We are a start-up that sells anchor drilling to building contractors, whose crews now drill ceilings overhead from platforms. We need a tracked scissor-lift robot whose arm does the drilling, and our first customers are waiting for it.

1. Volume is 5 a year. It is a premium product, but the first units can't wait for hard tooling, and wearing parts must be easy to replace.
2. It drills 10 mm holes, 45 mm deep, straight up into concrete ceilings 3.0 to 3.6 m above the floor, with up to 200 N of thrust on the bit.
3. Each hole lies within 5 mm of the site plan. The site's total station gives the position.
4. It passes openings 900 mm wide and 2.5 m high, fits a hoist 1.7 m long, and weighs at most 700 kg.
5. It drives at 2 km/h, climbs 12 degree ramps and clears debris 70 mm high.
6. The lift goes from bottom to top within 30 s.
7. It takes a standard SDS-plus hammer with a 43 mm neck and a site vacuum cleaner with a 35 mm hose cuff. Dust is caught at the hole, and bits change without tools.
8. It drives and lifts without a cable. Drilling may use one 230 V, 16 A site socket, which also recharges the machine overnight.
9. A person under the sinking deck must not be crushed, and the deck must lock for service beneath it (EN 1570-1).
10. Sites are dusty and sometimes wet. The main electrical cabinet is IP54.
11. The builder is a special-machine firm with machining, welding, sheet metal, printing and paint. It can call on outside foundries, forges, moulders, extruders, gear cutters, spring makers and electronics assemblers.

## Design

**What the ceiling and the ramp ask**

1. *Mass.* I budget 375 kg for the carrier with batteries, 160 kg for lift and deck, 50 kg for deck equipment and 35 kg for arm and tool: 620 kg. A 12 degree ramp then asks 620 × 9.81 × sin 12° = 1.26 kN, plus about 0.3 kN of rolling drag.

2. *Deck height.* In the drilling pose the bit's tip stands 1,854 mm above the deck. Full thrust presses the tool's slide back 30 mm. A 45 mm hole in a 3.6 m ceiling therefore needs the deck at 3,645 − 1,854 + 30 = 1,821 mm.

**Rising far from a short machine**

3. *Two scissor stages.* The arms are 1,090 mm between end pins and work from 10 to 50 degrees, which takes the deck from 899 to 2,190 mm. One stage would need arms of about 1,700 mm to reach 1,821 mm, and these would nearly fill the 1.7 m hoist before their rails and ends are added. The arms are 60 × 30 × 3 steel tube.

4. *Cylinders between the stages.* Two 40 mm cylinders join the lower outer frame to a raised yoke on the upper inner one. At 10 degrees they need 5.0 times the lifted weight, about 10 kN for 2 kN. Pushing the lower runners along their rails would need 11.3 times. At 55 bar the pair gives 2 × 1,257 mm² × 5.5 MPa = 13.8 kN. A flow of 3 l/min moves the rods at 20 mm/s.

5. *Pivots that accept welded frames.* The frames hold ±3 mm. Each side of a pivot and each runner gets a shim pack, made up at assembly to leave 0.5 mm of play. The 25 mm pivot axles turn in lined bushes.

6. *A deck that feels what is below.* An aluminium frame hangs under the skirt. After 4 mm it trips the nearest of four sensors, and it can rise 26 mm more. The deck sinks at 100 mm/s at most, which leaves 0.26 s to stop. The scissor arms close below the frame, where it can't feel a hand, so bellows must shut them in. To make room for these, the beacon, the spray cans and the harness's rear loop must move and the deck must reach further back; how they fold and open for service must be worked out. For service, a 16 mm pin behind each lower runner holds the deck near its top.

**Pushing upward with a folding arm**

7. *First joint horizontal.* The wrist is offset 164 mm, so it can't enter a cylinder of that radius round the first axis. With a vertical axis the wrist would be kept out of the space straight above the foot, where the levers are shortest. The arm's foot therefore bolts to an upright plate. The price is that J1 now carries load.

8. *Drill close to the body.* With the two links straight out, 200 N at 1,184 mm asks 237 Nm of J2, above its 178 Nm rating. In the folded drilling pose the thrust acts at 313, 267, 234 and 86 mm from J1 to J4. With the arm's estimated weight added:

| Joint | Needed | Rated | Peak |
|---|---|---|---|
| J1 | 113 Nm | 178 Nm | 330 Nm |
| J2 | 128 Nm | 178 Nm | 330 Nm |
| J3 | 69 Nm | 87 Nm | 150 Nm |
| J4 | 21 Nm | 31 Nm | 56 Nm |

J5 stands parallel to the thrust, and the thrust line crosses J6, so neither resists it.

9. *Three joint sizes.* Each joint has a frameless motor, a 101:1 strain-wave reducer with a crossed-roller bearing, a brake and two encoder rings. The brakes hold 5, 2.5 and 0.8 Nm at the motor, or 505, 252 and 81 Nm at the joint, above every peak. The housings are sand-cast A356: a drum with a side neck suits a core, and a pattern suits this volume.

10. *Tube links.* The upper link is 110 × 2.5 mm aluminium tube, the forearm 85 × 2.5 mm. They are bonded to turned sockets, and pins keep the joints at their ends parallel while the glue cures.

**Keeping shock and dust at the hole**

11. *Sprung slide.* The hammer rides on two 16 mm rods against two springs of about 1.76 N/mm each. Compressed 38 mm at rest and 68 mm after the 30 mm stroke, the pair gives 134 to 239 N. About 45 N carries the moving weight, so bit and shroud together get roughly 90 to 195 N, of which the shroud's light spring takes 6 to 23 N. A rigid mount would pass every position error of the arm into the bit.

12. *Shroud ahead of the bit.* Its rim stands 10 mm past the tip and slides back 60 mm, which leaves 50 mm for the hole. Windows in the collar reach the chuck.

**Moving and feeding the machine**

13. *Tracks.* Each sprocket turns 14 pitches of 62 mm a revolution; at 286 degrees/s that is 0.69 m/s. The rated 215 Nm a side gives about 3.1 kN together, twice what the ramp asks. A preloaded recoil spring lets each idler yield 10 mm.

14. *Hull.* A folded and welded 5 mm steel tub holds four standard 12 V, 40 Ah lead-acid blocks. They are heavy, but they sit low and are easily replaced.

15. *Power and cables.* The battery feeds traction, pump and controls. Mains feeds the arm (5 A), hammer (3 A), cleaner (5 A) and charger (2 A): 15 A in all. The arm's bus runs through the hollow joints. Vacuum hose and hammer cord stay outside, which limits J4 to J6 to ±180 degrees.

**Making five a year**

- Hull, deck, brackets and cabinet: laser-cut, bent where needed, and welded or screwed. Hole patterns change without tooling.
- Scissor arms, their axles, rails and beams: sawn stock, drilled in jigs where they need holes. The inner bosses are reamed in line after welding.
- Rollers, the tracks' axles, joint flanges and sockets: turned.
- Slide frame and carriage: milled from aluminium bar and plate.
- Joint caps, dust collar and shroud: nylon powder printing, without moulds.
- Bought: gearmotors, belts, cylinders, power pack, reducers, motors, brakes, bearings, electrics, hammer and cleaner.

**Assembly and service**

1. Weld and paint the hull; fit gearmotors, rollers and tensioners.
2. Slacken the idlers by 40 mm, work the belts on and tension them through the side windows.
3. Fit the electrics, batteries and panel; bolt on the lift base and close the lids.
4. Shim and pin the scissors, fit the cylinders, roll the stack into the rails and add the deck.
5. Mount the cabinet, then the support frame over it. The cabinet's units come out through its front.
6. Build each joint on the bench, then bolt up the arm from the foot outward.
7. Fit slide, hammer, shroud, hose and cord; calibrate.

The batteries lift out one at a time through two hatches, the front block of each pair first.

**Check against the brief**

| Need | Verdict |
|---|---|
| Tooling, spares, delivery | No moulds or dies; foundry patterns needed; belts and batteries change as described above, changing pivot bushes and rollers to be tried; delivery not planned: suppliers' lead times must be asked before a date is promised |
| Cost | Not costed |
| Ceiling 3.0 to 3.6 m | Met: the tip reaches 2.75 to 4.04 m in the drilling pose, 30 mm less with the slide pressed back |
| Hole 45 mm deep | Met: 50 mm |
| 200 N thrust | Within joint ratings in the drilling pose, but not shown over the whole feed: its other poses and the shroud's 23 N must be worked out; the springs alone give bit and shroud about 195 N together, then the slide meets its stop and the arm pushes directly, so the pair must be changed for one that gives over 200 + 23 + 45 = 268 N before the stop |
| 5 mm accuracy | To be tested; a prism on the tool serves the total station |
| 900 mm wide, 2.5 m high | Met: 810 mm; about 2.27 m with the arm parked and the lift down |
| 1.7 m long | Met: 1,476 mm with case fitted and tracks at full take-up |
| 700 kg | 620 kg estimated; to be weighed |
| 2 km/h, 12 degrees | 2.5 km/h and enough torque; grip and tipping to be tested |
| 70 mm clearance | Met: 82 mm under the screw heads |
| Lift in 30 s | Met: 387 mm at 20 mm/s takes 19 s |
| Hammer, cleaner, bit change | Met: 43 mm clamp, 35 mm port, and the chuck is worked by hand through 36 × 31 mm windows; dust capture to be tested |
| Cable-free travel and lift | Missed: battery powered, but the arm can't yet be parked safely; see below |
| One socket, overnight charge | 15 A; 40 Ah at 6 A takes 6.7 h plus finishing, to be tested |
| Crushing, service lock | Missed: scissor arms still open to hands; trip frame and pins provided; EN 1570-1 to be tested |
| IP54 cabinet | Sealed and filtered; to be tested, as are hull, arm and hammer in dust and wet |

The weak spots are my own trade-offs. The arm's boards live on mains, so on battery the parked pose rests on the brakes and the last reading, and the slide sensor can't stop the lift. The parked tool hangs free, so a rest must reach up to it, with a switch that the tool presses and without which the machine neither drives nor lifts. How it gets past the hose and cord, which hang under the hammer, and stays out of the working arm's way must be worked out. With the lift down, the harness clears the yoke by only about 13 mm. A guide must hold it clear through the whole stroke, since it carries 230 V to the charger. Where it grips must be worked out, as the scissor arm that brings the harness swings 40 degrees under the deck. Building our own joints is the largest risk to early delivery.

The model that follows still lacks the stronger slide springs, the bellows with the room for them, the parking rest with its switch, and the harness guide. All four must be in it, and the harness watched over a full stroke, before release.

design.py (build123d, millimetres) builds the pieces and their assembly, and ends with product, the parts list, where each made piece names the folder of its shop programs. Part 1 of 6:

FILE: design.py
"""Ceiling-drilling robot: tracked carrier, two-stage scissor lift, six-axis arm in a jacket, rotary hammer and dust extraction."""
import math
from functools import cache
from types import SimpleNamespace as Sizes

from build123d import *


CUT = Mode.SUBTRACT
RIGHT, LEFT, REAR, FRONT, UP, DOWN = (1, 0, 0), (-1, 0, 0), (0, 1, 0), (0, -1, 0), (0, 0, 1), (0, 0, -1)
SIDES = (-1, 1)
PITCH = {3: 0.5, 4: 0.7, 5: 0.8, 6: 1, 8: 1.25, 10: 1.5, 16: 2, 22: 1.5, 52: 1.5}
CLEAR = {3: 3.4, 4: 4.5, 5: 5.5, 6: 6.6, 8: 9, 10: 11, 16: 17.5}
SEAT, GRIP, BOND = 0.01, 0.04, 0.03  # on the diameter: interference of a bearing seat and of a press fit, and play of a bonded seat
SLIP = 0.05  # play of a dowel in the piece that slips over it
EDGE_BREAK = 0.3  # the cut edges of pieces that are too long to tumble are dressed by hand
CLINCH = {6: (8.7, 11, 4)}  # self-clinching nuts: shank, body, height
BEARINGS = {"6004": (20, 27, 42, 12), "6805": (25, 28.8, 37, 7), "6804": (20, 23.8, 32, 7), "6803": (17, 19.9, 26, 5)}  # bore, inner ring, outside, width

# Tracks
TRACK_X, TRACK_W, AXLE_Z = 305, 200, 160
SPROCKET_Y, WHEELBASE = -390, 960
IDLER_Y = SPROCKET_Y + WHEELBASE
WHEEL_R, BELT_T, CLEAT_H, LUG_H = 130, 16, 14, 22
CLEAT_LINE = [(15, -4), (36, -4), (52, 4), (68, -4), (TRACK_W / 2 - 2, -4)]  # each cleat has a V in its middle
TEETH, LINKS, WHEEL_T = 14, 45, 20
SPROCKET_PCD, SPIGOT_D = 84, 50
ROLLER_D, ROLLER_W, ROLLER_Y = 100, 140, (-170, 0, 170, 340)
WAIST, WHEEL_AXLE_D, WHEEL_THREAD = (26, 42), 25, 22
ROLLER_Z = AXLE_Z - WHEEL_R + ROLLER_D / 2
PLATE_T, PLATE_GAP = 6, 148
PLATE_X = TRACK_X + PLATE_GAP / 2
BEAM, BEAM_WALL, BEAM_Y, BEAM_Z, PAD_T, PAD_BOLT = 60, 4, (-200, 200), 165, 10, 14
IDLER_W, YOKE_T, YOKE_H, YOKE_W, YOKE_BACK, YOKE_TIP = 119, 10, 60, 147, 163, 22
BEARING_IN, WHEEL_SPACER_L, DIRT_CAP_D, DIRT_GAP = 2, 5.7, 50, 0.6  # a spacer backs each inner ring and caps its bearing; it is 0.3 short of the plate or yoke, so that these seat on the axle
RECOIL = Sizes(wire=11, outer=59, coils=4.5, free=112, fitted=102, travel=10)  # 3 to 6 kN
# The tension bolt holds the spring preloaded between yoke and seat; two nuts on the beam move all three, back to fit a track and out to tension it
TENSION_SLEEVE, TENSION_L, SLACKEN, TAKE_UP = (25, 4), 280, 40, 20
SPRING_Y, SPRING_SEAT_T = IDLER_Y - YOKE_BACK - RECOIL.fitted, 6
WINDOW, WINDOW_AT = (40, 104), [(BEAM_Y[1] + s * 50, 188) for s in SIDES]  # a spanner reaches the two nuts here
COVER, COVER_T, COVER_BOLT = (52, 136), 2, 60
SIGN, SIGN_AT, SIGN_RIM = (150, 120), (-110, 180), 18  # the frame for a notice on each outer plate
SIGN_BOLTS = [(s * (SIGN[0] - SIGN_RIM) / 2, t * (SIGN[1] - SIGN_RIM) / 2) for s in SIDES for t in SIDES]
EDGE_SCREWS = [(-262, 180 + 62 * k) for k in (-1, 0, 1)]  # they close three threads along its front edge
MOTOR_D, MOTOR_BOLTS = 90, [(a * 56, b * 46) for a in SIDES for b in SIDES]
GEARBOX_D, STAY_L, STAY_BOLTS = 120, 154, [(134, z) for z in (-40, 5, 50)]  # a stay on the inner track plate bears the gearbox's nose

# Hull
HULL_T, TUB_X, HULL_X = 5, 130, 195
TUB_Z, SHELF_Z, HULL_Z = 85, 280, 400
NOSE_Y, TUB_Y, TAIL_Y = -635, -495, 615
CHIN = ((TUB_Y, 135), (TUB_Y + 40, 95))
BOLT_X, FLANGE_X, PANEL_T, LID_T, LID_EDGE, BUSH_HOLE = 177, 160, 3, 3, 70, 20
LEDGE_W, GASKET_T, GASKET_W, LID_SPLIT = 40, 3, (22, 14), -192  # the lids squeeze foam gaskets by a third, on the flanges and on ledges between them
LID_Z = HULL_Z + GASKET_T - 1
DRAIN_D, DRAINS = 8, [(s * 90, y) for s in SIDES for y in (-420, 598)]
PANEL_Y, PANEL_SCREW_Y = NOSE_Y - PANEL_T, -600
PANEL_Z = 340
ISOLATOR_X, STOP_X, GAUGE_X, BUTTON_AT = -155, 25, (-76, 104), [(-26, 378), (62, 378)]
ISOLATOR = Sizes(flange=52, body=44, deep=60, bolts=40)  # behind the panel
INLET = Sizes(flange=62, body=43, deep=30, bolts=47)  # IEC 60309 16 A behind the panel
FAN_X, FAN_Z, FAN_BOLT, FILTER_BOLT = 24, 172, 16, 105
RECEIVER_AT, CONTACTOR_AT, FUSES_AT = (75, -590), (-75, -535), (60, -530)
BRACKET_T, BRACKET_SCREWS, BEACON_AT = 4, [(-175, 296), (0, 296), (178, 340)], (248, -590, 531)
CAN_D, CAN_PITCH, CAN_Y, RACK_T, RACK_H = 65, 71, -602, 1.5, (22, 130)
CAN_X = [-134 + k * CAN_PITCH for k in range(4)]
OIL_CAN, OIL_CAN_X = (50, 200), 143
CASE_AT, CASE_SCREWS = (-298, -646, 335), [(-617, 370), (-588, 370)]
RATING_PLATE, RATING_AT, RATING_BOLT = (76, 44), (-488, 338), 29  # one on each side, behind the panel
RATING_SCREWS = [(RATING_AT[0] + s * RATING_BOLT, RATING_AT[1]) for s in SIDES]
# Units in the tub: length, width, height, thread, distance of the fixing holes from the middle, and place
CONTROLLER = Sizes(box=(200, 88, 55), bolt=5, holes=(85, 0), at=(0, -283))
CHARGER = Sizes(box=(49, 180, 96), bolt=5, holes=(0, 60), at=(157, 0))
CONTACTOR = Sizes(box=(80, 50, 60), bolt=5, holes=(28, 0))
FUSES = Sizes(box=(110, 50, 50), bolt=5, holes=(35, 0))
RECEIVER = Sizes(box=(110, 70, 38), bolt=4, holes=(40, 0))
# Four standard 12 V 40 Ah blocks lie between and behind the beams, each under a bar of its own, and lift out singly
BATTERY, POLE_AT = (197, 165, 170), (75, -62, 160)
BATTERY_GAP, PACKING = 4, (60, 20, 6)  # room for cases and welds of +-2 mm, at each chock and stop and between two blocks; foam pads fill it
BATTERY_Y = [pair + s * (BATTERY[1] + BATTERY_GAP) / 2 for pair in (0, 419) for s in SIDES]
HOLD_BAR, CHOCK, END_STOP = (244, 40, 5), (60, 16, 30), (120, 20, 20)
CHOCK_X = (BATTERY[0] + CHOCK[1]) / 2 + BATTERY_GAP
CHARGE_FUSE = Sizes(d=16, high=58, reach=20, tongue=1)  # its tongue lies under the main fuse, on the plus pole
REMOTE_AT, ANTENNA_Y = (-20, -790, 0), -280
PACK_AT, PACK_BOLTS = (0, -298), [(s * 55, t * 76) for s in SIDES for t in SIDES]
PACK_PORTS = [(s * 18, 74, 90) for s in SIDES]  # two hose unions on the rear of its manifold
HARNESS_AT, ENTRY_D, GROMMET_D = (-60, -440), 60, 40
ENTRY = {"control": (12, -16, -5), "mains": (8, -14, 11), "pump": (13, 12, 8), "valve": (5, -1, 19), "beacon": (5, 18, -9), "antenna": (3, 8, -18), "earth": (4, -5, -19)}  # each cable's diameter and place in the lid's grommet
HULL_EARTH, DECK_EARTH, CABINET_EARTH, COVER_EARTH = (148, -140), (-10, -510), (-60, -540), (-20, 70)
LEVEL_AT = (-150, -20)  # an inclinometer on the left shelf gives the hull's tilt

# Lift
ARM_L, ARM_W, ARM_H, ARM_WALL, ARM_END = 1090, 30, 60, 3, 23
ANGLE, LOWEST, HIGHEST = 47, 10, 50
STAGE = ARM_L * math.sin(math.radians(ANGLE))
INNER_X, OUTER_X, PIVOT_Y = 192, 262, -500
STATIONS = (0, ARM_L / 2, ARM_L)
BAR_W, BAR_T, BAR_Y, BASE_X, GUSSET_T = 50, 12, (-540, BEAM_Y[1], 595), 325, 8
LID_Y = [(BAR_Y[0] + BAR_W / 2 + 2, LID_SPLIT - 1), (LID_SPLIT + 1, BAR_Y[1] - BAR_W / 2 - 2), (BAR_Y[1] + BAR_W / 2 + 2, BAR_Y[2] - BAR_W / 2 - 2)]  # over the controller and the two pairs of blocks
LEDGE_Y = [LID_SPLIT, *(y + s * (BAR_W / 2 + 1) for y in BAR_Y for s in SIDES)][:-1]
RAIL_H, RAIL_W, RAIL_T, RAIL_Y = 80, 40, 5, (-565, 625)
RAIL_HOLE, RAIL_HOLE_Y = 8, (-270, -215, 385, 440, 495)  # in the base rails' webs
RUNNER_D, RUNNER_W, RUNNER_EDGE = 69, 37, 4  # the edge clears the channel's R5 roots
SHIM_T, SIDE_PLAY = 3, 0.5  # welded frames hold +-3 mm: each side of a pivot and each runner has a pack of shims, made up from 0 to 6 mm at assembly
SIDE_GAP = SHIM_T + SIDE_PLAY  # between two frames, and from a runner's axle to the rail's web, where a thrust disc of the shims' thickness lies in the runner's bore
PROP_D, PROP_X, PROP_Y = 16, 24, (120, 255)  # for service under the deck, a pin moves from the front hole of each rail to the one behind the runner (EN 1570-1)
LANYARD_Y, LANYARD_BOW = (PROP_Y[1] - PROP_Y[0]) / 2, 70  # each pin's lanyard is fixed midway between the holes, and its bow lets the pin be drawn from either
RUNNER_Z = RAIL_T + RUNNER_D / 2  # from a rail's loaded edge to the axles
BASE_Z = HULL_Z + BAR_T
PIVOT_Z = BASE_Z + RUNNER_Z
TOP_Z = PIVOT_Z + 2 * STAGE
AXLE_D, BOSS_D, COLLAR_D, BUSH_D, BUSH_FLANGE = 25, 36, 44, 28, (35, 1.5)
COLLAR_L = (OUTER_X - INNER_X - ARM_W - BUSH_FLANGE[1] - SIDE_GAP) / 2
BOSS_L = COLLAR_L + ARM_W + 2
INNER_END, OUTER_END = INNER_X + ARM_W / 2 + COLLAR_L, OUTER_X + ARM_W / 2 + 2
INNER_GAP, OUTER_GAP = 2 * INNER_X - ARM_W, 2 * OUTER_X - ARM_W
PIVOT_LUG_T, WASHER_T, AXLE_THREAD, ACCESS_D, CROSS_TUBE = 15, 4, 20, 42, (48.3, 3.2)
TIE_U, CHEEK_T, YOKE_BAR_AT = 990, 10, (105, 112)
FRAME_TIE, HEEL_BEAM = (80, 40, 3, INNER_GAP), (BEAM, 50, 4, OUTER_GAP)  # width, height, wall, length
YOKE_BEAM, YOKE_BAR = (100, 50, 4, INNER_GAP - 2 * CHEEK_T), (40, 40, 3, INNER_GAP - 2 * CHEEK_T)
RAM_X, RAM_D, ROD_D, PIN_D, CLIP_D, EYE_W = 115, 55, 25, 16, 12, 30
RAM_TOP, RAM_FOOT, LUG_L, LUG_T = (295, 65), 950, 40, 10
BARREL_L, HARNESS_EYE, HARNESS_U, EYE_D = 640, (14, 46), (180, 850), 20.5
HARNESS_BOW = (-110, -430, -80)  # under the deck the harness bows above the yoke, which comes up to it as the lift sinks
EARTH_U, TILT_U, TILT_BOLT = 90, 260, 32  # earth studs on the two arms that carry the harness, and the inclinometer that gives the deck's height
DECK_W, DECK_L, DECK_T, SKIRT = 800, 1300, 4, 55
SKIRT_SCREWS = [(s * 200, -25) for s in SIDES]  # they close two threads in the front skirt
JOIST_H, JOIST_Y, TOP_RAIL_Y = 25, (-320, 200, 600), (160, 620)
TOP_RAIL_X = INNER_END + BUSH_FLANGE[1] + SIDE_GAP + RUNNER_W + SIDE_PLAY + RAIL_T
JOIST = (50, JOIST_H, 2, DECK_W - 30)
DECK_Z = TOP_Z + RUNNER_Z + JOIST_H + DECK_T
TRIP_H, TRIP_W, TRIP_WALL, TRIP_GAP, TRIP_HOLE_IN = 40, 20, 2, 10, 32
TRIP_IN, TRIP_TRAVEL, HANGER_HOLE = DECK_T + 2, 30, 9  # the frame rises inside the skirt
TRIP_X, TRIP_Y = DECK_W / 2 - TRIP_IN, DECK_L / 2 - TRIP_IN
HANGER_AT = (TRIP_X - TRIP_W / 2, 550)
TAB_IN, TAB_W, SENSOR_IN, SENSOR_DROP, SENSOR_PITCH = 24, 30, 11, TRIP_TRAVEL - 4, 1  # M8 x 1 sensors look at the bar from the side: it trips them after 4 mm, and can rise 26 more

# Support frame, with heights taken from the deck
TRUSS_X, TRUSS_T, TRUSS_H, FOOT_X, FOOT_Y = 248, 5, 278, 270, (-560, -410, -200, 100)
ROOF_T, ROOF_Y = 15, (-480, -160)
ROOF_Z = TRUSS_H + ROOF_T
MOUNT_Y, MOUNT_Z, UPRIGHT_T, UPRIGHT_X, UPRIGHT_Z, GUSSET_X = -170, 525, 20, 90, 622, 78
UPRIGHT_WINDOW = (-50, 50, -195, -115)
SKIM, SKIM_Z = 1, -100  # the arm's seat is milled flat after welding, and left bare
COWL_T, COWL_CREASE, COWL_FOOT, COWL_X = 2, (-290, 430), -410, 200
COWL_SLOTS = [(62, 135, 14, 3), (74, 30, 3, 14)]  # from the middle and from the crease; width and height
COWL_TOP, COWL_HALF = (MOUNT_Y - UPRIGHT_T - 12, UPRIGHT_Z), GUSSET_X + GUSSET_T - COWL_T
COWL_FACE = Plane((0, *COWL_CREASE), x_dir=RIGHT, z_dir=Vector(RIGHT).cross(Vector(0, *COWL_TOP) - Vector(0, *COWL_CREASE)))  # the upper panel's inner face: y runs up it, z out of it
LIP, LIP_SPAN, LIP_SCREW_IN, LIP_SCREW_AT = 28, (12, 170), 19, (25, 90, 155)  # a lip at each side of that panel is screwed to the gusset
LIP_SCREWS = [tuple(COWL_FACE.from_local_coords((0, v, -LIP_SCREW_IN)))[1:] for v in LIP_SCREW_AT]
COWL_SCREWS = [(s * 60, MOUNT_Y - UPRIGHT_T / 2, UPRIGHT_Z) for s in SIDES] + [(s * 170, COWL_FOOT - 20, ROOF_Z) for s in SIDES]
FASCIA_Y, FASCIA_T, FASCIA_H, FASCIA_SCREWS = -640, 3, 250, [(-615, 40), (-615, 150)]
SCREEN_AT, SCREEN, SCREEN_BOLT = (85, 131), (236, 172), 108
FASCIA_HOLES = {5: [*((-50, 60 + 43 * k) for k in range(4)), (0, 20)], 8: [(s * 234, 16) for s in SIDES]}  # diameters and places
SCREEN_EYE, SCREEN_KEYS = (0, 78), [(111, -58), (96, -78)]  # a camera's window and two keys in the bezel
CABINET_X, CABINET_Y, CABINET_Z, CABINET_T = 232, (-580, -165), (15, 265), 2
BUFFERS = [(s * 150, y) for s in SIDES for y in (-545, -200)]
# The cabinet is IP54: a seam-welded box and frame, a front cover that squeezes a foam gasket by a third, sealed cable entries, and filters
FRONT_T, FRAME_T, FRAME_W = 3, 5, 18
COVER_Y = CABINET_Y[0] + FRONT_T  # the cover's inner face
FRAME_Y = COVER_Y + GASKET_T - 1
SCREW_X, SCREW_Z = CABINET_X - FRAME_W / 2, (CABINET_Z[0] + FRAME_W / 2, CABINET_Z[1] - FRAME_W / 2)
CABINET_SCREWS = [(k * SCREW_X / 3, z) for k in (-3, -1, 1, 3) for z in SCREW_Z] + [(s * SCREW_X, sum(SCREW_Z) / 2) for s in SIDES]
FILTER_Y, FILTER_Z, EXIT_FILTER = -400, 190, Sizes(flange=112, body=92, deep=12, bolts=96)  # a louvred filter in each side
FILTER_FAN = Sizes(flange=112, body=92, deep=45, bolts=96)  # it blows in from the rear, where its mat is in reach
INLET_AT, DECK_STOP_AT, BREAKER_AT = (-185, 150), (-110, 192), (-110, 118)  # all three are worked through the fascia's window
BREAKER = Sizes(box=(36, 82, 44), nose=(45, 16), bolt=4, holes=(0, 22))  # DIN 43880, two modules behind the cover
BREAKER_WINDOW = Sizes(flange=78, bolts=66, box=(50, 58, 24), wall=4, flap=3)
BREAKER_BRACKET = (44, BREAKER.box[2] + 1)  # its inner width and depth
DECK_HOLE, ROOF_HOLE, SCREEN_HOLE, SCREEN_WAY = (-60, -455), (0, -250), 16, (SCREEN_AT[0], SCREEN_AT[1] + 40)
STUB_AT, STUB_H, STUB_THREAD = (-85, -525), 70, 10  # the wireless link's antenna stands in the cabinet's top
# Each cable's diameter and place in the grommets of the cabinet's floor, the upright and the cabinet's top
FLOOR_WAYS = {"control": (12, -7, -3), "mains": (8, -6, 8), "inclinometer": (5, 4, 2), "left trip": (4, 4, -12), "right trip": (4, 12, 0), "earth": (3, 5, 11)}
ARM_WAYS = {"plus": (3, 3, 5), "minus": (3, -6, 0), "CAN": (2.5, 3, -5)}
TOP_WAYS = {**ARM_WAYS, "inertial": (4, 0, -13), "dome": (4, -13, 0), "camera": (4, 13, 0), "left laser": (4, -9, -9), "right laser": (4, 9, -9), "cleaner": (8, -8.5, 8.5), "hammer": (7, 9, 9)}
# The cabinet's units clip onto three EN 60715 rails, 35 x 7.5, from inside, and come out through the front
DIN_RAIL = Sizes(w=35, hat=27, h=7.5, t=1, x=(-170, -5, 148), y=(-530, -215), studs=(-510, -372, -235), stop=(46, 9, 28))
SUPPLY = Sizes(box=(125, 280, 90), at=(DIN_RAIL.x[2], -375))
LOW_SUPPLY = Sizes(box=(60, 125, 110), at=(DIN_RAIL.x[1], -457.5))
COMPUTER = Sizes(box=(170, 170, 60), at=(DIN_RAIL.x[1], -310))
SAFETY = Sizes(box=(70, 110, 115), at=(DIN_RAIL.x[0], -450))
NETWORK = Sizes(box=(45, 100, 95), at=(DIN_RAIL.x[0], -345))
CABINET_UNITS = (SUPPLY, LOW_SUPPLY, COMPUTER, SAFETY, NETWORK)
RAIL_ROWS = ((SAFETY, NETWORK), (LOW_SUPPLY, COMPUTER), (SUPPLY, SUPPLY))  # the first and the last unit on each rail
GYRO = Sizes(box=(56, 44, 24), bolt=4, holes=(18, 0), at=(0, -320))
CAMERA_AT, DOME_AT, CAMERA_BOLT = (170, -240), (-170, -240), 14
LASER_Y, LASER_X, LASER_Z, MAST_T, SERVO_BOLT, GUARD_T = -360, 306, 440, 5, 19, 2
HOLDER_W, HOLDER_T, HOLDER_Z, LASER_D, LASER_SEAT, SET_SCREW_Z = 40, 24, (-16, 22), 12, 16, 14
CLEANER_Y, CLEANER, TANK_H = 125, (370, 350), 190
CASTOR_AT = [(s * 90, t * 115) for s in SIDES for t in SIDES]  # the cleaner is screwed to the deck by the sockets of its castors

# Arm: a joint's z runs from its mating face into the housing, and its neck points along x
LARGE = Sizes(drum=150, length=170, dome=16, neck=144, neck_z=89, neck_x=86, spigot=128, depth=13, radial=5, radial_l=16, flange=138, flange_t=10, pcd=125, bolt=6, bolt_l=25, pilot=104, can=110,
              output=80, output_pcd=62, output_bolt=8, reducer=52, stator=85, gap=52, stack=48, bearing="6805", brake=80, brake_l=22, brake_screw=25, hold=5, core=2.2, leads=6, liner=(8, 6.8),
              size=32, rated=178, peak=330, speed=120, watts=750, grams=(2200, 1150, 220, 420))
MEDIUM = Sizes(drum=118, length=132, dome=25, neck=112, neck_z=68, neck_x=68, spigot=98, depth=11, radial=4, radial_l=16, flange=107, flange_t=8, pcd=96, bolt=5, bolt_l=20, pilot=78, can=84,
               output=63, output_pcd=48, output_bolt=6, reducer=46, stator=70, gap=42, stack=30, bearing="6804", brake=70, brake_l=17, brake_screw=20, hold=2.5, core=2.2, leads=3, liner=(6.5, 5),
               size=25, rated=87, peak=150, speed=180, watts=400, grams=(1100, 480, 100, 260))
SMALL = Sizes(drum=90, length=108, dome=20, neck=84, neck_z=58, neck_x=57, spigot=72, depth=11, radial=4, radial_l=12, flange=79, flange_t=7, pcd=71, bolt=4, bolt_l=20, pilot=57, can=62,
              output=48, output_pcd=36, output_bolt=4, reducer=40, stator=50, gap=30, stack=18, bearing="6803", brake=62, brake_l=12, brake_screw=16, hold=0.8, core=1.5, leads=3, liner=(5, 3.4),
              size=17, rated=31, peak=56, speed=180, watts=150, grams=(460, 150, 35, 140))
# Inside every joint
MOUTH_Z, WEB_Z, HUB_Z, BEARING_Z, FLANGE_Z, OUTPUT_Z = 6, 4, 14, 20, 22, 32
CAN_FLANGE, SEAT_T, RIM_T, SEAL_W = 4, 13, 10, 6
SMALL_THREAD, LEAD_HOLE, LINER_L, RATIO = 6.5, 5, 10, 101
SLEEVE_D, SLEEVE_WALL, SLEEVE_OVER, RING_SEAT = 13, 0.7, 10, 12.8  # its bore passes an XT30 plug, and Mega-Fit contacts before they go into their housing
SHAFT_BORE, STUB_D, STUB_FLAT, BRAKE_HUB = 14, 16.5, 7.8, 20
BRAKE_PILOT, BRAKE_THREAD, DISC_Z, DISC_T, BRAKE_HUB_Z = (40, 1.5), 8, 4.5, 2.8, (2, 10)  # the brake sits on a pilot of the motor can, steel on aluminium, under four M3 of its own
BRAKE_PCD, BRAKE_SINK, SPACER_THREAD = 54, 3, (5, 4.5)  # the board stands on metal standoffs in the brake's body: their male and female threads
RING_D, RING_T, RING_GAP, HEAD_R = 30, 3, 1.3, 11.5  # nonius rings with poles of 1.28 mm: the field of each has faded to 0.2 % at the other's head
BOARD_T, BOARD_BORE, BOARD_PCD, BOARD_SCREW_HOLE, SPACER_L = 1.6, 15, 54, 3.2, 6
CAN_PLUGS, SENSOR_PLUG = ((-27.5, 11.5), (-27.5, -11.5)), (22.5, -18)  # in and out
# Each board's plugs: the middle of their contacts (for the bus also the way along y from plus to minus), their pitch, and their height when mated.
# A power board has Mega-Fit plugs (crimps for 1.5 to 4 mm2, 15 to 23 A a contact); a joint board has a Micro-Fit for its motor (0.5 mm2, 6 A peak) and XT30 for the bus (15 A)
POWER_BOARD = Sizes(name="Power board", d=96, flat=40, motor_plug=(32.5, 0), rows=2, motor_pitch=5.7, brake_plug=(33.5, 20.5), bus_plugs=((-36, 10, 1), (-36, -10, -1)), bus_pitch=5.7, plug_h=26,
                    pegs=((38.1, 8.2), (-39.5, 15.6), (-32.5, -15.6)))
JOINT_BOARD = Sizes(name="Joint board", d=72, flat=31, motor_plug=(27, 0), rows=1, motor_pitch=3, brake_plug=(22.5, 18.5), bus_plugs=((-20.5, 12, 1), (-20.5, -12, 1)), bus_pitch=5, plug_h=18, pegs=())
PEG_HOLE = 1.8  # for the peg that keys each Mega-Fit header to its board
GAP_PAD = (17, 27, -18, 18)  # under the bridges of a power board
DOWEL_D, DOWEL_IN, TUBE_PIN = 3, 4.5, 4
for j in (LARGE, MEDIUM, SMALL):
    j.bore, _, j.race, j.width = BEARINGS[j.bearing]
    j.mouth = j.flange + 1
    j.seat = FLANGE_Z + j.flange_t + CAN_FLANGE
    j.stator_z = j.reducer + 4
    j.bearing_z = j.stator_z + j.stack + 4
    j.brake_z = j.bearing_z + j.width + 2
    j.board_z = j.brake_z + j.brake_l + SPACER_L
    j.cap_pcd = j.drum - 9
    j.waist = max(j.stator / 2 + 3.5, BOARD_PCD / 2 + 4)
    j.lead = max(j.stator / 2 - 4, 26)
    j.board = JOINT_BOARD if j is SMALL else POWER_BOARD
    j.dowel = ((j.spigot + j.neck) / 4, 0)
JOINT = {"Large": LARGE, "Medium": MEDIUM, "Small": SMALL}
FOOT_D, FOOT_H, FOOT_T, FOOT_PCD, FOOT_DOWEL, FOOT_DOWEL_IN = 190, 38, 12, 170, 8, 14
UPPER_L, FORE_L, UPPER_D, FORE_D, TUBE_WALL, PLUG_L = 612, 572, 110, 85, 2.5, 30
SOCKET_L = {"Shoulder": 40, "Elbow": 13, "Forearm": 11}
PLUGGED = [(LARGE, UPPER_D, SOCKET_L["Shoulder"]), (MEDIUM, UPPER_D, SOCKET_L["Elbow"]), *[(SMALL, FORE_D, SOCKET_L["Forearm"])] * 2]  # each socket's joint size, tube and length
ELBOW_Z, ELBOW_X, ELBOW_L, TOOL_L, TOOL_WEB, TOOL_PCD = 58, 68, 114, 34, 14, 50
PILOT_D, PILOT_DEEP = 31.5, (6, 4)  # in the tool flange and in the slide frame
UPPER_X = LARGE.neck_x + LARGE.neck_z
ELBOW_FACE = UPPER_X - MEDIUM.neck_z
FORE_X = ELBOW_FACE - ELBOW_Z
CLOTH, EASE, STRAP_AT, WELT, STUD_D, ZIP_W, BRIM_DROP = 1.5, 8, (175, 130), 1.5, 12, 6, 15
HOSE_D, HOSE_OUT, HOSE_TURN = 36, 88, (41, 218)
CORD_D, CORD_AT, CORD_EXIT, CORD_GUARD, CLIP_DROP = 7, (-10, 23), (90, -140), 30, 11  # the hammer's cord lies beside the hose, and is clamped under a heel screw before it enters the grip
WRIST_TURN = 180  # each way: with hose and cord strapped on, the controller holds J4 to J6 to one full turn of the bare arm's two
POSE = (-15, 42, 133, -62, -80, -14)  # J1 to J6, from the stretched arm
DRILLING = (0, 35, 70, -15, -30, 0)  # the bit stands upright near the forearm: its 200 N and the weight ask 113, 128, 69 and 21 N m of J1 to J4, all under rated

# Tool head: x leaves the tool flange, z runs along the bit
BIT_X, NECK_D, GUIDE_X, GUIDE_Y, GUIDE_D = 80, 43, 28, 34, 16
SLIDE_Z, SLIDE_W, BLOCK_T, CARRIAGE_T, STROKE = (-48, 116), 104, 12, 30, 30
CARRIAGE_Z = SLIDE_Z[1] - CARRIAGE_T
BUSHING_D, BUSHING_L = 28, 70  # LM16LUU: each bears 6 N m of the thrust's tilt, and is good for 13
BUSHING_RIM, FEED_SEAT_T, FEED_SEAT_RELIEF = 24, 4, 1  # each spring presses on a seat that bears on the bushing's steel sleeve, outside its seal
FEED_SEAT_Z = SLIDE_Z[1] - BUSHING_L - FEED_SEAT_T
FEED_SPRING = Sizes(wire=2.2, outer=22, coils=17, free=128, fitted=FEED_SEAT_Z - SLIDE_Z[0])  # the pair lifts the hammer and leaves 90 to 200 N for the bit
SLIDE_T, SLIDE_H, RIB_H, RIB_Z = 10, 40, 13.5, (CARRIAGE_Z - STROKE - 16, CARRIAGE_Z - STROKE)  # the rib stops the carriage
PRISM_X, CABLE_HOLE, SLIT, JAW_Y, COLLAR_THREAD, SCALE_THREAD = 15, 16, 6, 16, 10, 9
CLAMP_X, COLLAR_SCREWS, SCALE_SCREWS = BIT_X + 33, [(BIT_X - 27, s * 27) for s in SIDES], (30, 90)
MAGNET_X, MAGNET = 18, (6, 3)  # the slide sensor's target
GRIP_X, HEEL_Y, HEEL_Z, HEEL_D, HEEL_BORE, HEEL_T, HEEL_EDGE = 24, (0, 34, 68), -74, 16, 7, 5, 12  # three bars through the handle carry the hammer's weight and thrust
GRIP_SCREWS = [(140, -85), (165, 42)]  # the heads that hold its two shells together
LEG_X, LEG_T, LEG_BOLT, LEG_THREAD, LEG_SINK, NOTCH_W = 35, 15, 6, 18, 6.5, 34  # they hang from the carriage on a bracket, which passes the frame's ends in a notch
HEEL_L, NOTCH_X = BIT_X + GRIP_X - LEG_X - LEG_T / 2, LEG_X - LEG_T / 2 - 1
DUST_D, DUST_BORE, PORT_Z, PORT_D, SHROUD_D, SHROUD_Z = 68, 56, 175, 35, 84, (204, 320)
FINGER_W, DUST_FLOOR, BIT_HOLE = 36, 36, 17  # two fingers pull the chuck's sleeve through windows under the collar's floor, and bits to 16 mm come out through the shroud
SHROUD_TRAVEL, BIT_BACK, LIP_T, LEDGE_Z, KEEPER_Z = 60, 10, 6, 231, 212  # the shroud seals first, then slides back over the collar while the bit drills 50 deep
SHROUD_SPRING = Sizes(wire=2, outer=54, coils=3.5, free=104, fitted=SHROUD_Z[1] - LIP_T - LEDGE_Z)  # 6 to 23 N


def at(point, way=UP):
    """A place whose z points along way."""
    return Location(Plane(point, z_dir=way))


def spot(place, *point):
    return tuple((place * Pos(*point)).position)


def aim(place, way):
    return tuple(Vector(spot(place, *way)) - place.position)


def circle_of(pcd, count, start=0):
    return [(pcd / 2 * math.cos(a), pcd / 2 * math.sin(a)) for a in (math.radians(start + 360 * k / count) for k in range(count))]


def spokes(count=6):
    """The directions of the radial screws at a spigot."""
    return [Vector(x, y, 0) for x, y in circle_of(2, count, 90)]


def shape(corners, plane=Plane.XY):
    """A sketch through corners (u, v), or (u, v, radius)."""
    with BuildSketch(plane) as sketch:
        Polygon(*[c[:2] for c in corners], align=None)
        for c in corners:
            if len(c) > 2 and c[2]:
                fillet(sketch.vertices().sort_by_distance((c[0], c[1], 0))[0], c[2])
    return sketch.sketch


def oblong(u0, u1, v0, v1, r=0):
    return [(u0, v0, r), (u1, v0, r), (u1, v1, r), (u0, v1, r)]


def bent(line, t, r=None):
    """The corners of a sheet's section: one face follows line, the metal lies to its left, and bends have the inner radius r."""
    r, points = r or t, [Vector(*p) for p in line]
    ways = [(b - a).normalized() for a, b in zip(points, points[1:])]
    near, far = [], []
    for p, a, b in zip(points, [ways[0], *ways], [*ways, ways[-1]]):
        turn, q = a.cross(b).Z, p + Vector(-a.Y - b.Y, a.X + b.X) * (t / (1 + a.dot(b)))
        radii = (0, 0) if abs(turn) < 1e-9 else (r + t, r) if turn > 0 else (r, r + t)
        near.append((p.X, p.Y, radii[0]))
        far.append((q.X, q.Y, radii[1]))
    return near + far[::-1]


def prism(corners, axis, start, end, mode=Mode.ADD):
    """Extrudes corners along axis from start to end; they are (y, z) for "x", (x, z) for "y" and (x, y) for "z"."""
    plane, way = {"x": (Plane.YZ.offset(start), RIGHT), "y": (Plane.XZ.offset(-start), REAR), "z": (Plane.XY.offset(start), UP)}[axis]
    extrude(shape(corners, plane), amount=end - start, dir=way, mode=mode)


def turned(profile, place=Location(), mode=Mode.ADD):
    """Revolves corners (r, z) about the z of place."""
    revolve(place * shape(profile, Plane.XZ), Axis(place.position, aim(place, UP)), mode=mode)


def pegs(d, points, way, length, mode=Mode.ADD):
    add([Solid.make_cylinder(d / 2, length, Plane(p, z_dir=way)) for p in points], mode=mode)


def drilled(d, points, way, depth):
    pegs(d, points, way, depth, CUT)


def tapped(d, points, way, depth):
    """Blind threads, with the tap drill's run beyond them."""
    drilled(d, points, way, depth)
    drilled(round(d - PITCH[d], 1), points, way, depth + 2 * PITCH[d])


def reamed(d, points, way, depth):
    """Blind dowel holes, with the drill's run beyond them."""
    drilled(d, points, way, depth)
    drilled(d - 0.3, points, way, depth + 0.7)


def break_edges(part, t):
    """Chamfers both rims of the outline and the windows of a sheet piece of thickness t."""
    normals = {}
    for face in part.faces():
        for edge in face.edges():
            normals.setdefault(edge, []).append(face.normal_at(edge @ 0.5))
    chamfer([e for e, n in normals.items() if not e.is_closed and abs(e.length - t) > 0.01 and abs(n[0].dot(n[-1])) < 0.5], EDGE_BREAK)


def square_of(side, centre=(0, 0)):
    return [(centre[0] + s * side / 2, centre[1] + t * side / 2) for s in SIDES for t in SIDES]


def box_section(w, h, wall, axis, start, end, centre=(0, 0)):
    u, v = centre
    prism(oblong(u - w / 2, u + w / 2, v - h / 2, v + h / 2, 1.5 * wall), axis, start, end)
    prism(oblong(u - w / 2 + wall, u + w / 2 - wall, v - h / 2 + wall, v + h / 2 - wall, 0.5 * wall), axis, start, end, CUT)


def fixings(unit, place=(0, 0)):
    a, b = unit.holes
    return sorted({(place[0] + s * a, place[1] + t * b) for s in SIDES for t in SIDES})


def level(points, z):
    return [(x, y, z) for x, y in points]


# Standard parts
@cache
def make_screw(standard, d, length):
    head, high = {"ISO4762": ({3: 5.5, 4: 7, 5: 8.5, 6: 10, 8: 13, 10: 16}.get(d), d), "ISO7380": ({3: 5.7, 4: 7.6, 5: 9.5, 6: 10.5, 8: 14, 10: 17.5}.get(d), 0.55 * d), "ISO10642": (2.24 * d, 0)}[standard]
    crown = {"ISO4762": [(d / 2, 0), (head / 2, 0), (head / 2, 0.9 * high), (0.45 * head, high)], "ISO10642": [(d / 2, -0.62 * d), (head / 2, 0)],
             "ISO7380": [(d / 2, 0), (head / 2, 0), (0.46 * head, 0.4 * high), (0.22 * head, high)]}[standard]
    with BuildPart() as part:
        turned([(0, -length), (d / 2, -length), *crown, (0, high)])
        prism(circle_of(0.7 * d, 6), "z", high - 0.4 * d, high, CUT)
    return part.part


@cache
def make_nut(d, flats, high, bolt=0):
    """A hexagon nut, or the head and shank of a hexagon bolt."""
    with BuildPart() as part:
        prism(circle_of(flats / math.cos(math.pi / 6), 6), "z", 0, high)
        pegs(d, [(0, 0, 0)], DOWN, bolt) if bolt else drilled(d, [(0, 0, 0)], UP, high)
    return part.part


def make_set_screw(d, length):
    with BuildPart() as part:
        turned([(0, -length), (d / 2 - 0.45, -length), (d / 2, 0.48 - length), (d / 2, 0), (0, 0)])
        prism(circle_of(0.58 * d, 6), "z", -0.5 * d, 0, CUT)
    return part.part


@cache
def make_ring(bore, outside, length):
    """Washers, spacers, seals, bearing rings, coil springs and round tubes."""
    with BuildPart() as part:
        turned(oblong(bore / 2, outside / 2, 0, length))
    return part.part


@cache
def make_grommet(hole, wall):
    r, lip = hole / 2, hole / 16
    with BuildPart() as part:
        turned([(r - 3, -2), (r, -2), (r + lip, 0), (r, 0), (r, wall), (r + lip, wall), (r, wall + 2), (r - 3, wall + 2)])
    return part.part


def make_cable_entry(hole, wall, *ways):
    """A slit grommet with a tight way (diameter, x, y) for each cable."""
    with BuildPart() as part:
        add(make_grommet(hole, wall))
        pegs(hole - 4, [(0, 0, -2)], UP, wall + 4)
        for d, x, y in ways:
            drilled(d, [(x, y, -2)], UP, wall + 4)
    return part.part


@cache
def make_cable_bush():
    r = BUSH_HOLE / 2
    with BuildPart() as part:
        turned([(r - 2, -1.5), (r + 1.5, -1.5), (r + 1.5, 0), (r, 0), (r, 4), (r - 2, 4)])
    return part.part


@cache
def make_clinch_nut(d):
    shank, body, high = CLINCH[d]
    with BuildPart() as part:
        turned([(d / 2, -0.9), (shank / 2, -0.9), (shank / 2, 0), (body / 2, 0), (body / 2, high), (d / 2, high)])
    return part.part


def make_insert(d, length):
    with BuildPart() as part:
        turned(oblong(d / 2, d / 2 + 0.5, -length, 0))
    return part.part


def make_stud(d, length):
    with BuildPart() as part:
        turned([(0, 0), (d / 2, 0), (d / 2, length - 0.1 * d), (0.4 * d, length), (0, length)])
    return part.part


def make_ring_lug():
    with BuildPart() as part:
        pegs(12, [(0, 0, 0)], UP, 1)
        prism(oblong(-3, 3, 0, 20), "z", 0, 1)
        pegs(5, [(0, 11, 3)], REAR, 9)
        drilled(6.4, [(0, 0, 0)], UP, 1)
    return part.part


def make_bearing(name, outer):
    bore, inner, outside, width = BEARINGS[name]
    return make_ring(inner + 0.1, outside, width) if outer else make_ring(bore, inner, width)


def unit_case(unit):
    """A ribbed case with a terminal strip along its front and its rear."""
    l, w, h = unit.box
    prism(oblong(-l / 2, l / 2, -w / 2, w / 2, 4), "z", 0, h)
    for k in range(-2, 3):
        prism(oblong((k / 6 - 0.04) * l, (k / 6 + 0.04) * l, -0.2 * w, 0.2 * w), "z", h - 4, h, CUT)
    for s in SIDES:
        prism(oblong(-0.38 * l, 0.38 * l, (0.36 * s - 0.08) * w, (0.36 * s + 0.08) * w), "z", h - 8, h, CUT)


def make_unit(unit):
    """A bought electrical unit, tapped from below."""
    with BuildPart() as part:
        unit_case(unit)
        drilled(unit.bolt, level(fixings(unit), 0), UP, 3 * unit.bolt)
    return part.part


def rail_clip(length):
    """Two jaws that close on the edges of a rail whose top is at z = 0."""
    for s in SIDES:
        x = s * DIN_RAIL.w / 2
        prism([(x, 0), (x + 3 * s, 0), (x + 3 * s, -4), (x + s, -4), (x, -2)], "y", -length / 2, length / 2)


def make_rail_unit(unit):
    with BuildPart() as part:
        unit_case(unit)
        rail_clip(0.8 * unit.box[1])
    return part.part


def make_rail_stop():
    l, w, h = DIN_RAIL.stop
    with BuildPart() as part:
        prism([(-l / 2, 0), (l / 2, 0), (l / 2, h, 6), (-l / 2, h, 6)], "y", -w / 2, w / 2)
        rail_clip(w)
    return part.part


def make_din_rail():
    r = DIN_RAIL
    half = [(r.hat / 2, 0), (r.hat / 2, r.h - r.t), (r.w / 2, r.h - r.t), (r.w / 2, r.h), (r.hat / 2 - r.t, r.h), (r.hat / 2 - r.t, r.t)]
    with BuildPart() as part:
        prism(half + [(-x, z) for x, z in half[::-1]], "y", *r.y)
        drilled(CLEAR[4], [(0, y, 0) for y in r.studs], UP, r.t)
    return part.part


# Tracks
def belt_place(links):
    """The place on the belt's inner face so many links from the sprocket's lowest point: y along the belt, z inward."""
    run = (LINKS - TEETH) / 2
    links %= LINKS
    lap, rest = divmod(links, LINKS / 2)
    slide, turn = min(rest, run) / run * WHEELBASE, max(rest - run, 0) * 360 / TEETH
    return Pos(0, lap * WHEELBASE, 0) * Rot(180 * lap, 0, 0) * Pos(0, slide, 0) * Rot(turn, 0, 0) * Pos(0, 0, -WHEEL_R)


def make_track_belt():
    with BuildPart() as cleat:
        loft([shape([(x, y - half) for x, y in CLEAT_LINE] + [(x, y + half) for x, y in CLEAT_LINE[::-1]], Plane.XY.offset(z)) for half, z in ((19, 4 - BELT_T), (13, -BELT_T - CLEAT_H))], ruled=True)
        prism([(TRACK_W / 2 - 30, -BELT_T - CLEAT_H), (TRACK_W / 2, -BELT_T - CLEAT_H), (TRACK_W / 2, -BELT_T - 6)], "y", -30, 30, CUT)
    cleats = [cleat.part, cleat.part.mirror(Plane.YZ)]
    with BuildPart() as lugs:
        for s in SIDES:
            prism([(-15, -3), (15, -3), (7, LUG_H), (-7, LUG_H)], "x", s * 27 - 12, s * 27 + 12)
    with BuildPart() as part:
        for r, mode in ((WHEEL_R + BELT_T, Mode.ADD), (WHEEL_R, CUT)):
            with BuildSketch(Plane.YZ):
                SlotCenterPoint((WHEELBASE / 2, 0), (0, 0), 2 * r)
            extrude(amount=TRACK_W / 2, both=True, mode=mode)
        add([belt_place(k / 2) * cleats[k % 2] for k in range(2 * LINKS)] + [belt_place(k + 0.5) * lugs.part for k in range(LINKS)])
        add([belt_place(k) * Solid.make_box(24, 28, 22, Plane((-12, -14, -20))) for k in range(LINKS)], mode=CUT)
    return part.part


def make_wheel_disc(bore, radius=WHEEL_R, teeth=0):
    with BuildPart() as part:
        with BuildSketch():
            Circle(radius)
            if teeth:
                with PolarLocations(0, teeth):
                    Polygon((radius - 4, -11), (radius + 14, -5), (radius + 14, 5), (radius - 4, 11), align=None)
                with PolarLocations(SPROCKET_PCD / 2, 6):
                    Circle(CLEAR[10] / 2, mode=CUT)
            with PolarLocations(88, 7):
                Circle(24, mode=CUT)
            Circle(bore / 2, mode=CUT)
        extrude(amount=WHEEL_T / 2, both=True)
    return part.part


def make_sprocket():
    return make_wheel_disc(SPIGOT_D + 0.4, WHEEL_R - 0.2, TEETH)


def make_idler_disc():
    return make_wheel_disc(66.4)


def bearing_bore(width):
    """The inside of a roller or hub: a 6004 seat at each end."""
    _, _, outside, deep = BEARINGS["6004"]
    half = [(outside / 2 + 0.5, width / 2), ((outside - SEAT) / 2, width / 2 - 0.5), ((outside - SEAT) / 2, width / 2 - BEARING_IN - deep), (18, width / 2 - BEARING_IN - deep)]
    return half + [(r, -z) for r, z in half[::-1]]


def make_track_roller():
    half = [WAIST, (ROLLER_D / 2, WAIST[1]), (ROLLER_D / 2, ROLLER_W / 2 - 2), (ROLLER_D / 2 - 2, ROLLER_W / 2)]
    with BuildPart() as part:
        turned([(r, -z) for r, z in half[::-1]] + half + bearing_bore(ROLLER_W))
    return part.part


def make_idler_hub():
    with BuildPart() as part:
        turned([(32, -IDLER_W / 2), (33, 1 - IDLER_W / 2), (33, IDLER_W / 2 - 1), (32, IDLER_W / 2)] + bearing_bore(IDLER_W))
    return part.part


def axle_profile(length, wheel):
    bore, _, _, deep = BEARINGS["6004"]
    r, shoulder = (bore + SEAT) / 2, wheel / 2 - BEARING_IN - deep
    half = [(WHEEL_AXLE_D / 2, shoulder), (r, shoulder), (r, length / 2 - 0.5), (r - 0.5, length / 2), (0, length / 2)]
    return [(r, -z) for r, z in half[::-1]] + half


def make_wheel_axle(length, wheel):
    with BuildPart() as part:
        turned(axle_profile(length, wheel))
        for s in SIDES:
            tapped(10, [(0, 0, s * length / 2)], (0, 0, -s), WHEEL_THREAD)
    return part.part


def make_roller_axle():
    return make_wheel_axle(PLATE_GAP, ROLLER_W)


def make_idler_axle():
    return make_wheel_axle(YOKE_W - 2 * YOKE_T, IDLER_W)


def make_wheel_spacer():
    """Its nose bears on the inner ring alone; its step and cap run clear of the wheel's mouth, as a labyrinth."""
    bore, ring, outside, _ = BEARINGS["6004"]
    r, nose, step, cap = bore / 2 + 0.05, ring / 2 - 0.25, outside / 2 - DIRT_GAP, BEARING_IN + DIRT_GAP
    with BuildPart() as part:
        turned([(r + 0.3, 0), (nose, 0), (nose, DIRT_GAP), (step, DIRT_GAP), (step, cap), (DIRT_CAP_D / 2, cap), (DIRT_CAP_D / 2, WHEEL_SPACER_L), (r, WHEEL_SPACER_L), (r, 0.3)])
    return part.part


def make_idler_yoke():
    x = YOKE_W / 2
    with BuildPart() as part:
        prism(bent([(-x, YOKE_TIP), (-x, -YOKE_BACK), (x, -YOKE_BACK), (x, YOKE_TIP)], YOKE_T), "z", -YOKE_H / 2, YOKE_H / 2)
        drilled(CLEAR[10], [(-x, 0, 0)], RIGHT, YOKE_W)
        drilled(CLEAR[16], [(0, -YOKE_BACK, 0)], REAR, YOKE_T)
    return part.part


def make_guide_bush():
    with BuildPart() as part:
        turned([(5.5, 0), (10, 0), (10, 7), (15, 7), (15, 9.5), (14.5, 10), (5.5, 10)])
    return part.part

def make_track_plate(outer, dressed=True):
    with BuildPart() as part:
        with BuildSketch(Plane.YZ):
            add(shape([(-300, 268, 12), (-278, AXLE_Z, 60), (-295, 95, 12), (-230, 56, 12), (480, 56, 20), (IDLER_Y + 50, 115, 25), (IDLER_Y + 50, 205, 25), (480, 268, 20)]))
            with Locations([(y, ROLLER_Z) for y in ROLLER_Y]):
                Circle(CLEAR[10] / 2, mode=CUT)
            with Locations((IDLER_Y + (TAKE_UP - SLACKEN) / 2, AXLE_Z)):
                SlotCenterToCenter(SLACKEN + TAKE_UP, 20.4, mode=CUT)
            if outer:
                with Locations([(y, BEAM_Z + s * PAD_BOLT) for y in BEAM_Y for s in SIDES]):
                    Circle(CLEAR[10] / 2, mode=CUT)
                with Locations(WINDOW_AT):
                    RectangleRounded(*WINDOW, 8, mode=CUT)
                    with GridLocations(0, 2 * COVER_BOLT, 1, 2):
                        Circle(2.5, mode=CUT)
                with Locations(SIGN_AT), Locations(SIGN_BOLTS):
                    Circle(2.5, mode=CUT)
                with Locations(EDGE_SCREWS):
                    Circle(5, mode=CUT)
            else:
                with Locations([(y, BEAM_Z) for y in BEAM_Y]):
                    RectangleRounded(BEAM + 0.4, BEAM + 0.4, 6, mode=CUT)
                with Locations([(SPROCKET_Y + y, AXLE_Z + z) for y, z in STAY_BOLTS]):
                    Circle(CLEAR[10] / 2, mode=CUT)
        extrude(amount=PLATE_T / 2, both=True)
        if dressed:
            break_edges(part, PLATE_T)
    return part.part


def make_track_cover():
    with BuildPart() as part:
        with BuildSketch(Plane.YZ):
            RectangleRounded(*COVER, 8)
            with GridLocations(0, 2 * COVER_BOLT, 1, 2):
                Circle(CLEAR[5] / 2, mode=CUT)
        extrude(amount=COVER_T / 2, both=True)
    return part.part


def make_sign_frame():
    with BuildPart() as part:
        with BuildSketch(Plane.YZ):
            RectangleRounded(*SIGN, 6)
            RectangleRounded(SIGN[0] - 2 * SIGN_RIM, SIGN[1] - 2 * SIGN_RIM, 4, mode=CUT)
            with Locations(SIGN_BOLTS):
                Circle(CLEAR[5] / 2, mode=CUT)
        extrude(amount=COVER_T / 2, both=True)
    return part.part


def make_gearbox_stay():
    with BuildPart() as part:
        prism([(-82, -85, 70), (STAY_L, -62, 10), (STAY_L, 72, 10), (-82, 85, 70)], "x", -PLATE_T / 2, PLATE_T / 2)
        drilled(GEARBOX_D + 0.5, [(-PLATE_T / 2, 0, 0)], RIGHT, PLATE_T)
        drilled(CLEAR[10], [(-PLATE_T / 2, y, z) for y, z in STAY_BOLTS], RIGHT, PLATE_T)
    return part.part


def make_cross_beam(rear):
    with BuildPart() as part:
        box_section(BEAM, BEAM, BEAM_WALL, "x", PAD_T - PLATE_X, PLATE_X - PAD_T)
        if rear:
            drilled(TENSION_SLEEVE[0] + 0.2, [(s * TRACK_X, -BEAM / 2, AXLE_Z - BEAM_Z) for s in SIDES], REAR, BEAM)
    return part.part


def make_tension_sleeve():
    d, wall = TENSION_SLEEVE
    return make_ring(d - 2 * wall, d, BEAM)


def make_spring_seat():
    return make_ring(CLEAR[16], RECOIL.outer + 1, SPRING_SEAT_T)


def make_stop_tube():
    """It stands inside the spring, and stops the yoke before the coils close."""
    d, wall = TENSION_SLEEVE
    return make_ring(d - 2 * wall, d, RECOIL.fitted - RECOIL.travel)


def make_beam_pad():
    with BuildPart() as part:
        prism(oblong(-BEAM / 2, BEAM / 2, -BEAM / 2, BEAM / 2, 6), "x", -PAD_T / 2, PAD_T / 2)
        drilled(10, [(-PAD_T / 2, 0, s * PAD_BOLT) for s in SIDES], RIGHT, PAD_T)
    return part.part


GEAR_L = TRACK_X - WHEEL_T / 2 - TUB_X  # from the tub's wall to the sprocket


def make_gearmotor():
    with BuildPart() as part:
        turned([(0, -112), (36, -112), (40, -108), (40, -78), (MOTOR_D / 2, -76), (MOTOR_D / 2, 14), (GEARBOX_D / 2, 14), (GEARBOX_D / 2, GEAR_L - 26), (55, GEAR_L - 21), (20, GEAR_L - 21), (20, GEAR_L - 60), (0, GEAR_L - 60)])
        prism(oblong(-62, 62, -70, 70, 12), "z", 0, 14)
        drilled(8, [(b, a, 0) for a, b in MOTOR_BOLTS], UP, 14)
    return part.part


def make_gearmotor_output():
    with BuildPart() as part:
        turned([(0, -59.9), (19.95, -59.9), (19.95, -20.9), (22, -20.9), (22, -20), (55, -20), (55, 0), (SPIGOT_D / 2, 0), (SPIGOT_D / 2, WHEEL_T - 1), (SPIGOT_D / 2 - 1, WHEEL_T), (0, WHEEL_T)])
        drilled(10, level(circle_of(SPROCKET_PCD, 6), 0), DOWN, 20)
    return part.part


# Hull
def make_tub(dressed=True):
    with BuildPart() as part:
        prism(bent([(-TUB_X, SHELF_Z), (-TUB_X, TUB_Z), (TUB_X, TUB_Z), (TUB_X, SHELF_Z)], HULL_T), "y", TUB_Y, TAIL_Y)
        prism([(TUB_Y - 9, 160), (TUB_Y, 160), (*CHIN[0], HULL_T), (CHIN[1][0] - 4, CHIN[1][1] + 4), (CHIN[1][0], CHIN[1][1] + 4), (CHIN[1][0], 0), (TUB_Y - 9, 0)], "x", -TUB_X, TUB_X, CUT)
        for y in BEAM_Y:
            prism(oblong(y - BEAM / 2 - 0.2, y + BEAM / 2 + 0.2, BEAM_Z - BEAM / 2 - 0.2, BEAM_Z + BEAM / 2 + 0.2, 6), "x", -TUB_X, TUB_X, CUT)
        drilled(MOTOR_D + 0.5, [(-TUB_X, SPROCKET_Y, AXLE_Z)], RIGHT, 2 * TUB_X)
        drilled(CLEAR[8], [(-TUB_X, SPROCKET_Y + a, AXLE_Z + b) for a, b in MOTOR_BOLTS], RIGHT, 2 * TUB_X)
        drilled(CLEAR[CONTROLLER.bolt], level(fixings(CONTROLLER, CONTROLLER.at), TUB_Z), UP, HULL_T)
        drilled(DRAIN_D, level(DRAINS, TUB_Z), UP, HULL_T)
        if dressed:
            break_edges(part, HULL_T)
    return part.part


def make_battery():
    """Its plus pole lies toward -x."""
    (l, w, h), (x, y, z) = BATTERY, POLE_AT
    with BuildPart() as part:
        prism(oblong(-l / 2, l / 2, -w / 2, w / 2, 5), "z", 0, h)
        for s in SIDES:
            prism(oblong(s * x - 24, s * x + 24, y - 22, y + 20), "z", z, h, CUT)
            drilled(6, [(s * x, y, z)], DOWN, 12)
    return part.part


def make_main_fuse():
    with BuildPart() as part:
        prism(oblong(-11, 11, -11, 11, 3), "z", 0, 24)
        pegs(6, [(0, 0, 0)], DOWN, 10)
    return part.part


def make_charge_fuse():
    """The pole is at its origin, and its holder stands toward -x."""
    f = CHARGE_FUSE
    with BuildPart() as part:
        prism(oblong(-f.reach, 8, -8, 8, 3), "z", 0, f.tongue)
        turned([(0, 0), (f.d / 2, 0), (f.d / 2, f.high - 10), (f.d / 4, f.high), (0, f.high)], Pos(-f.reach, 0, 0))
        drilled(CLEAR[6], [(0, 0, 0)], UP, f.tongue)
    return part.part


def make_battery_pad():
    l, w, t = PACKING
    with BuildPart() as part:
        prism(oblong(-l / 2, l / 2, -w / 2, w / 2, 2), "z", 0, t)
    return part.part


def make_chock():
    l, w, h = CHOCK
    with BuildPart() as part:
        prism(oblong(-w / 2, w / 2, 0, h), "y", -l / 2, l / 2)
        drilled(8, [(0, 0, 0)], UP, h)
    return part.part


def make_battery_stop():
    l, w, h = END_STOP
    with BuildPart() as part:
        prism(oblong(-w / 2, w / 2, 0, h), "x", -l / 2, l / 2)
    return part.part


def make_battery_bar():
    l, w, t = HOLD_BAR
    with BuildPart() as part:
        prism(oblong(-w / 2, w / 2, 0, t), "x", -l / 2, l / 2)
        drilled(CLEAR[8], [(s * CHOCK_X, 0, 0) for s in SIDES], UP, t)
    return part.part


def make_hull_ledge():
    with BuildPart() as part:
        prism(oblong(-LEDGE_W / 2, LEDGE_W / 2, -HULL_T, 0), "x", -FLANGE_X, FLANGE_X)
    return part.part


def lid_screws(span):
    return [(s * BOLT_X, y) for s in SIDES for y in (span[0] + LID_EDGE, span[1] - LID_EDGE)]


def make_hull_side(hand):
    with BuildPart() as part:
        prism(bent([(TUB_X, SHELF_Z - HULL_T), (HULL_X, SHELF_Z - HULL_T), (HULL_X, HULL_Z), (FLANGE_X, HULL_Z)], HULL_T), "y", NOSE_Y, TAIL_Y)
        drilled(CLEAR[8], [(BOLT_X, y, HULL_Z) for y in BAR_Y], DOWN, HULL_T)
        drilled(5, [(x, y, HULL_Z) for span in LID_Y for x, y in lid_screws(span) if x > 0], DOWN, HULL_T)
        drilled(5, [(BOLT_X, PANEL_SCREW_Y, SHELF_Z - HULL_T)], UP, HULL_Z)
        drilled(5, [(HULL_X, y, z) for y, z in RATING_SCREWS], LEFT, HULL_T)
        if hand < 0:
            drilled(5, [(HULL_X, y, z) for y, z in CASE_SCREWS], LEFT, HULL_T)
            mirror(about=Plane.YZ, mode=Mode.REPLACE)
        else:
            drilled(6, [(*HULL_EARTH, SHELF_Z)], DOWN, HULL_T)
            drilled(CLEAR[CHARGER.bolt], level(fixings(CHARGER, CHARGER.at), SHELF_Z), DOWN, HULL_T)
    return part.part


def make_rating_plate():
    with BuildPart() as part:
        with BuildSketch(Plane.YZ):
            RectangleRounded(*RATING_PLATE, 4)
            with GridLocations(2 * RATING_BOLT, 0, 2, 1):
                Circle(CLEAR[5] / 2, mode=CUT)
        extrude(amount=COVER_T / 2, both=True)
    return part.part
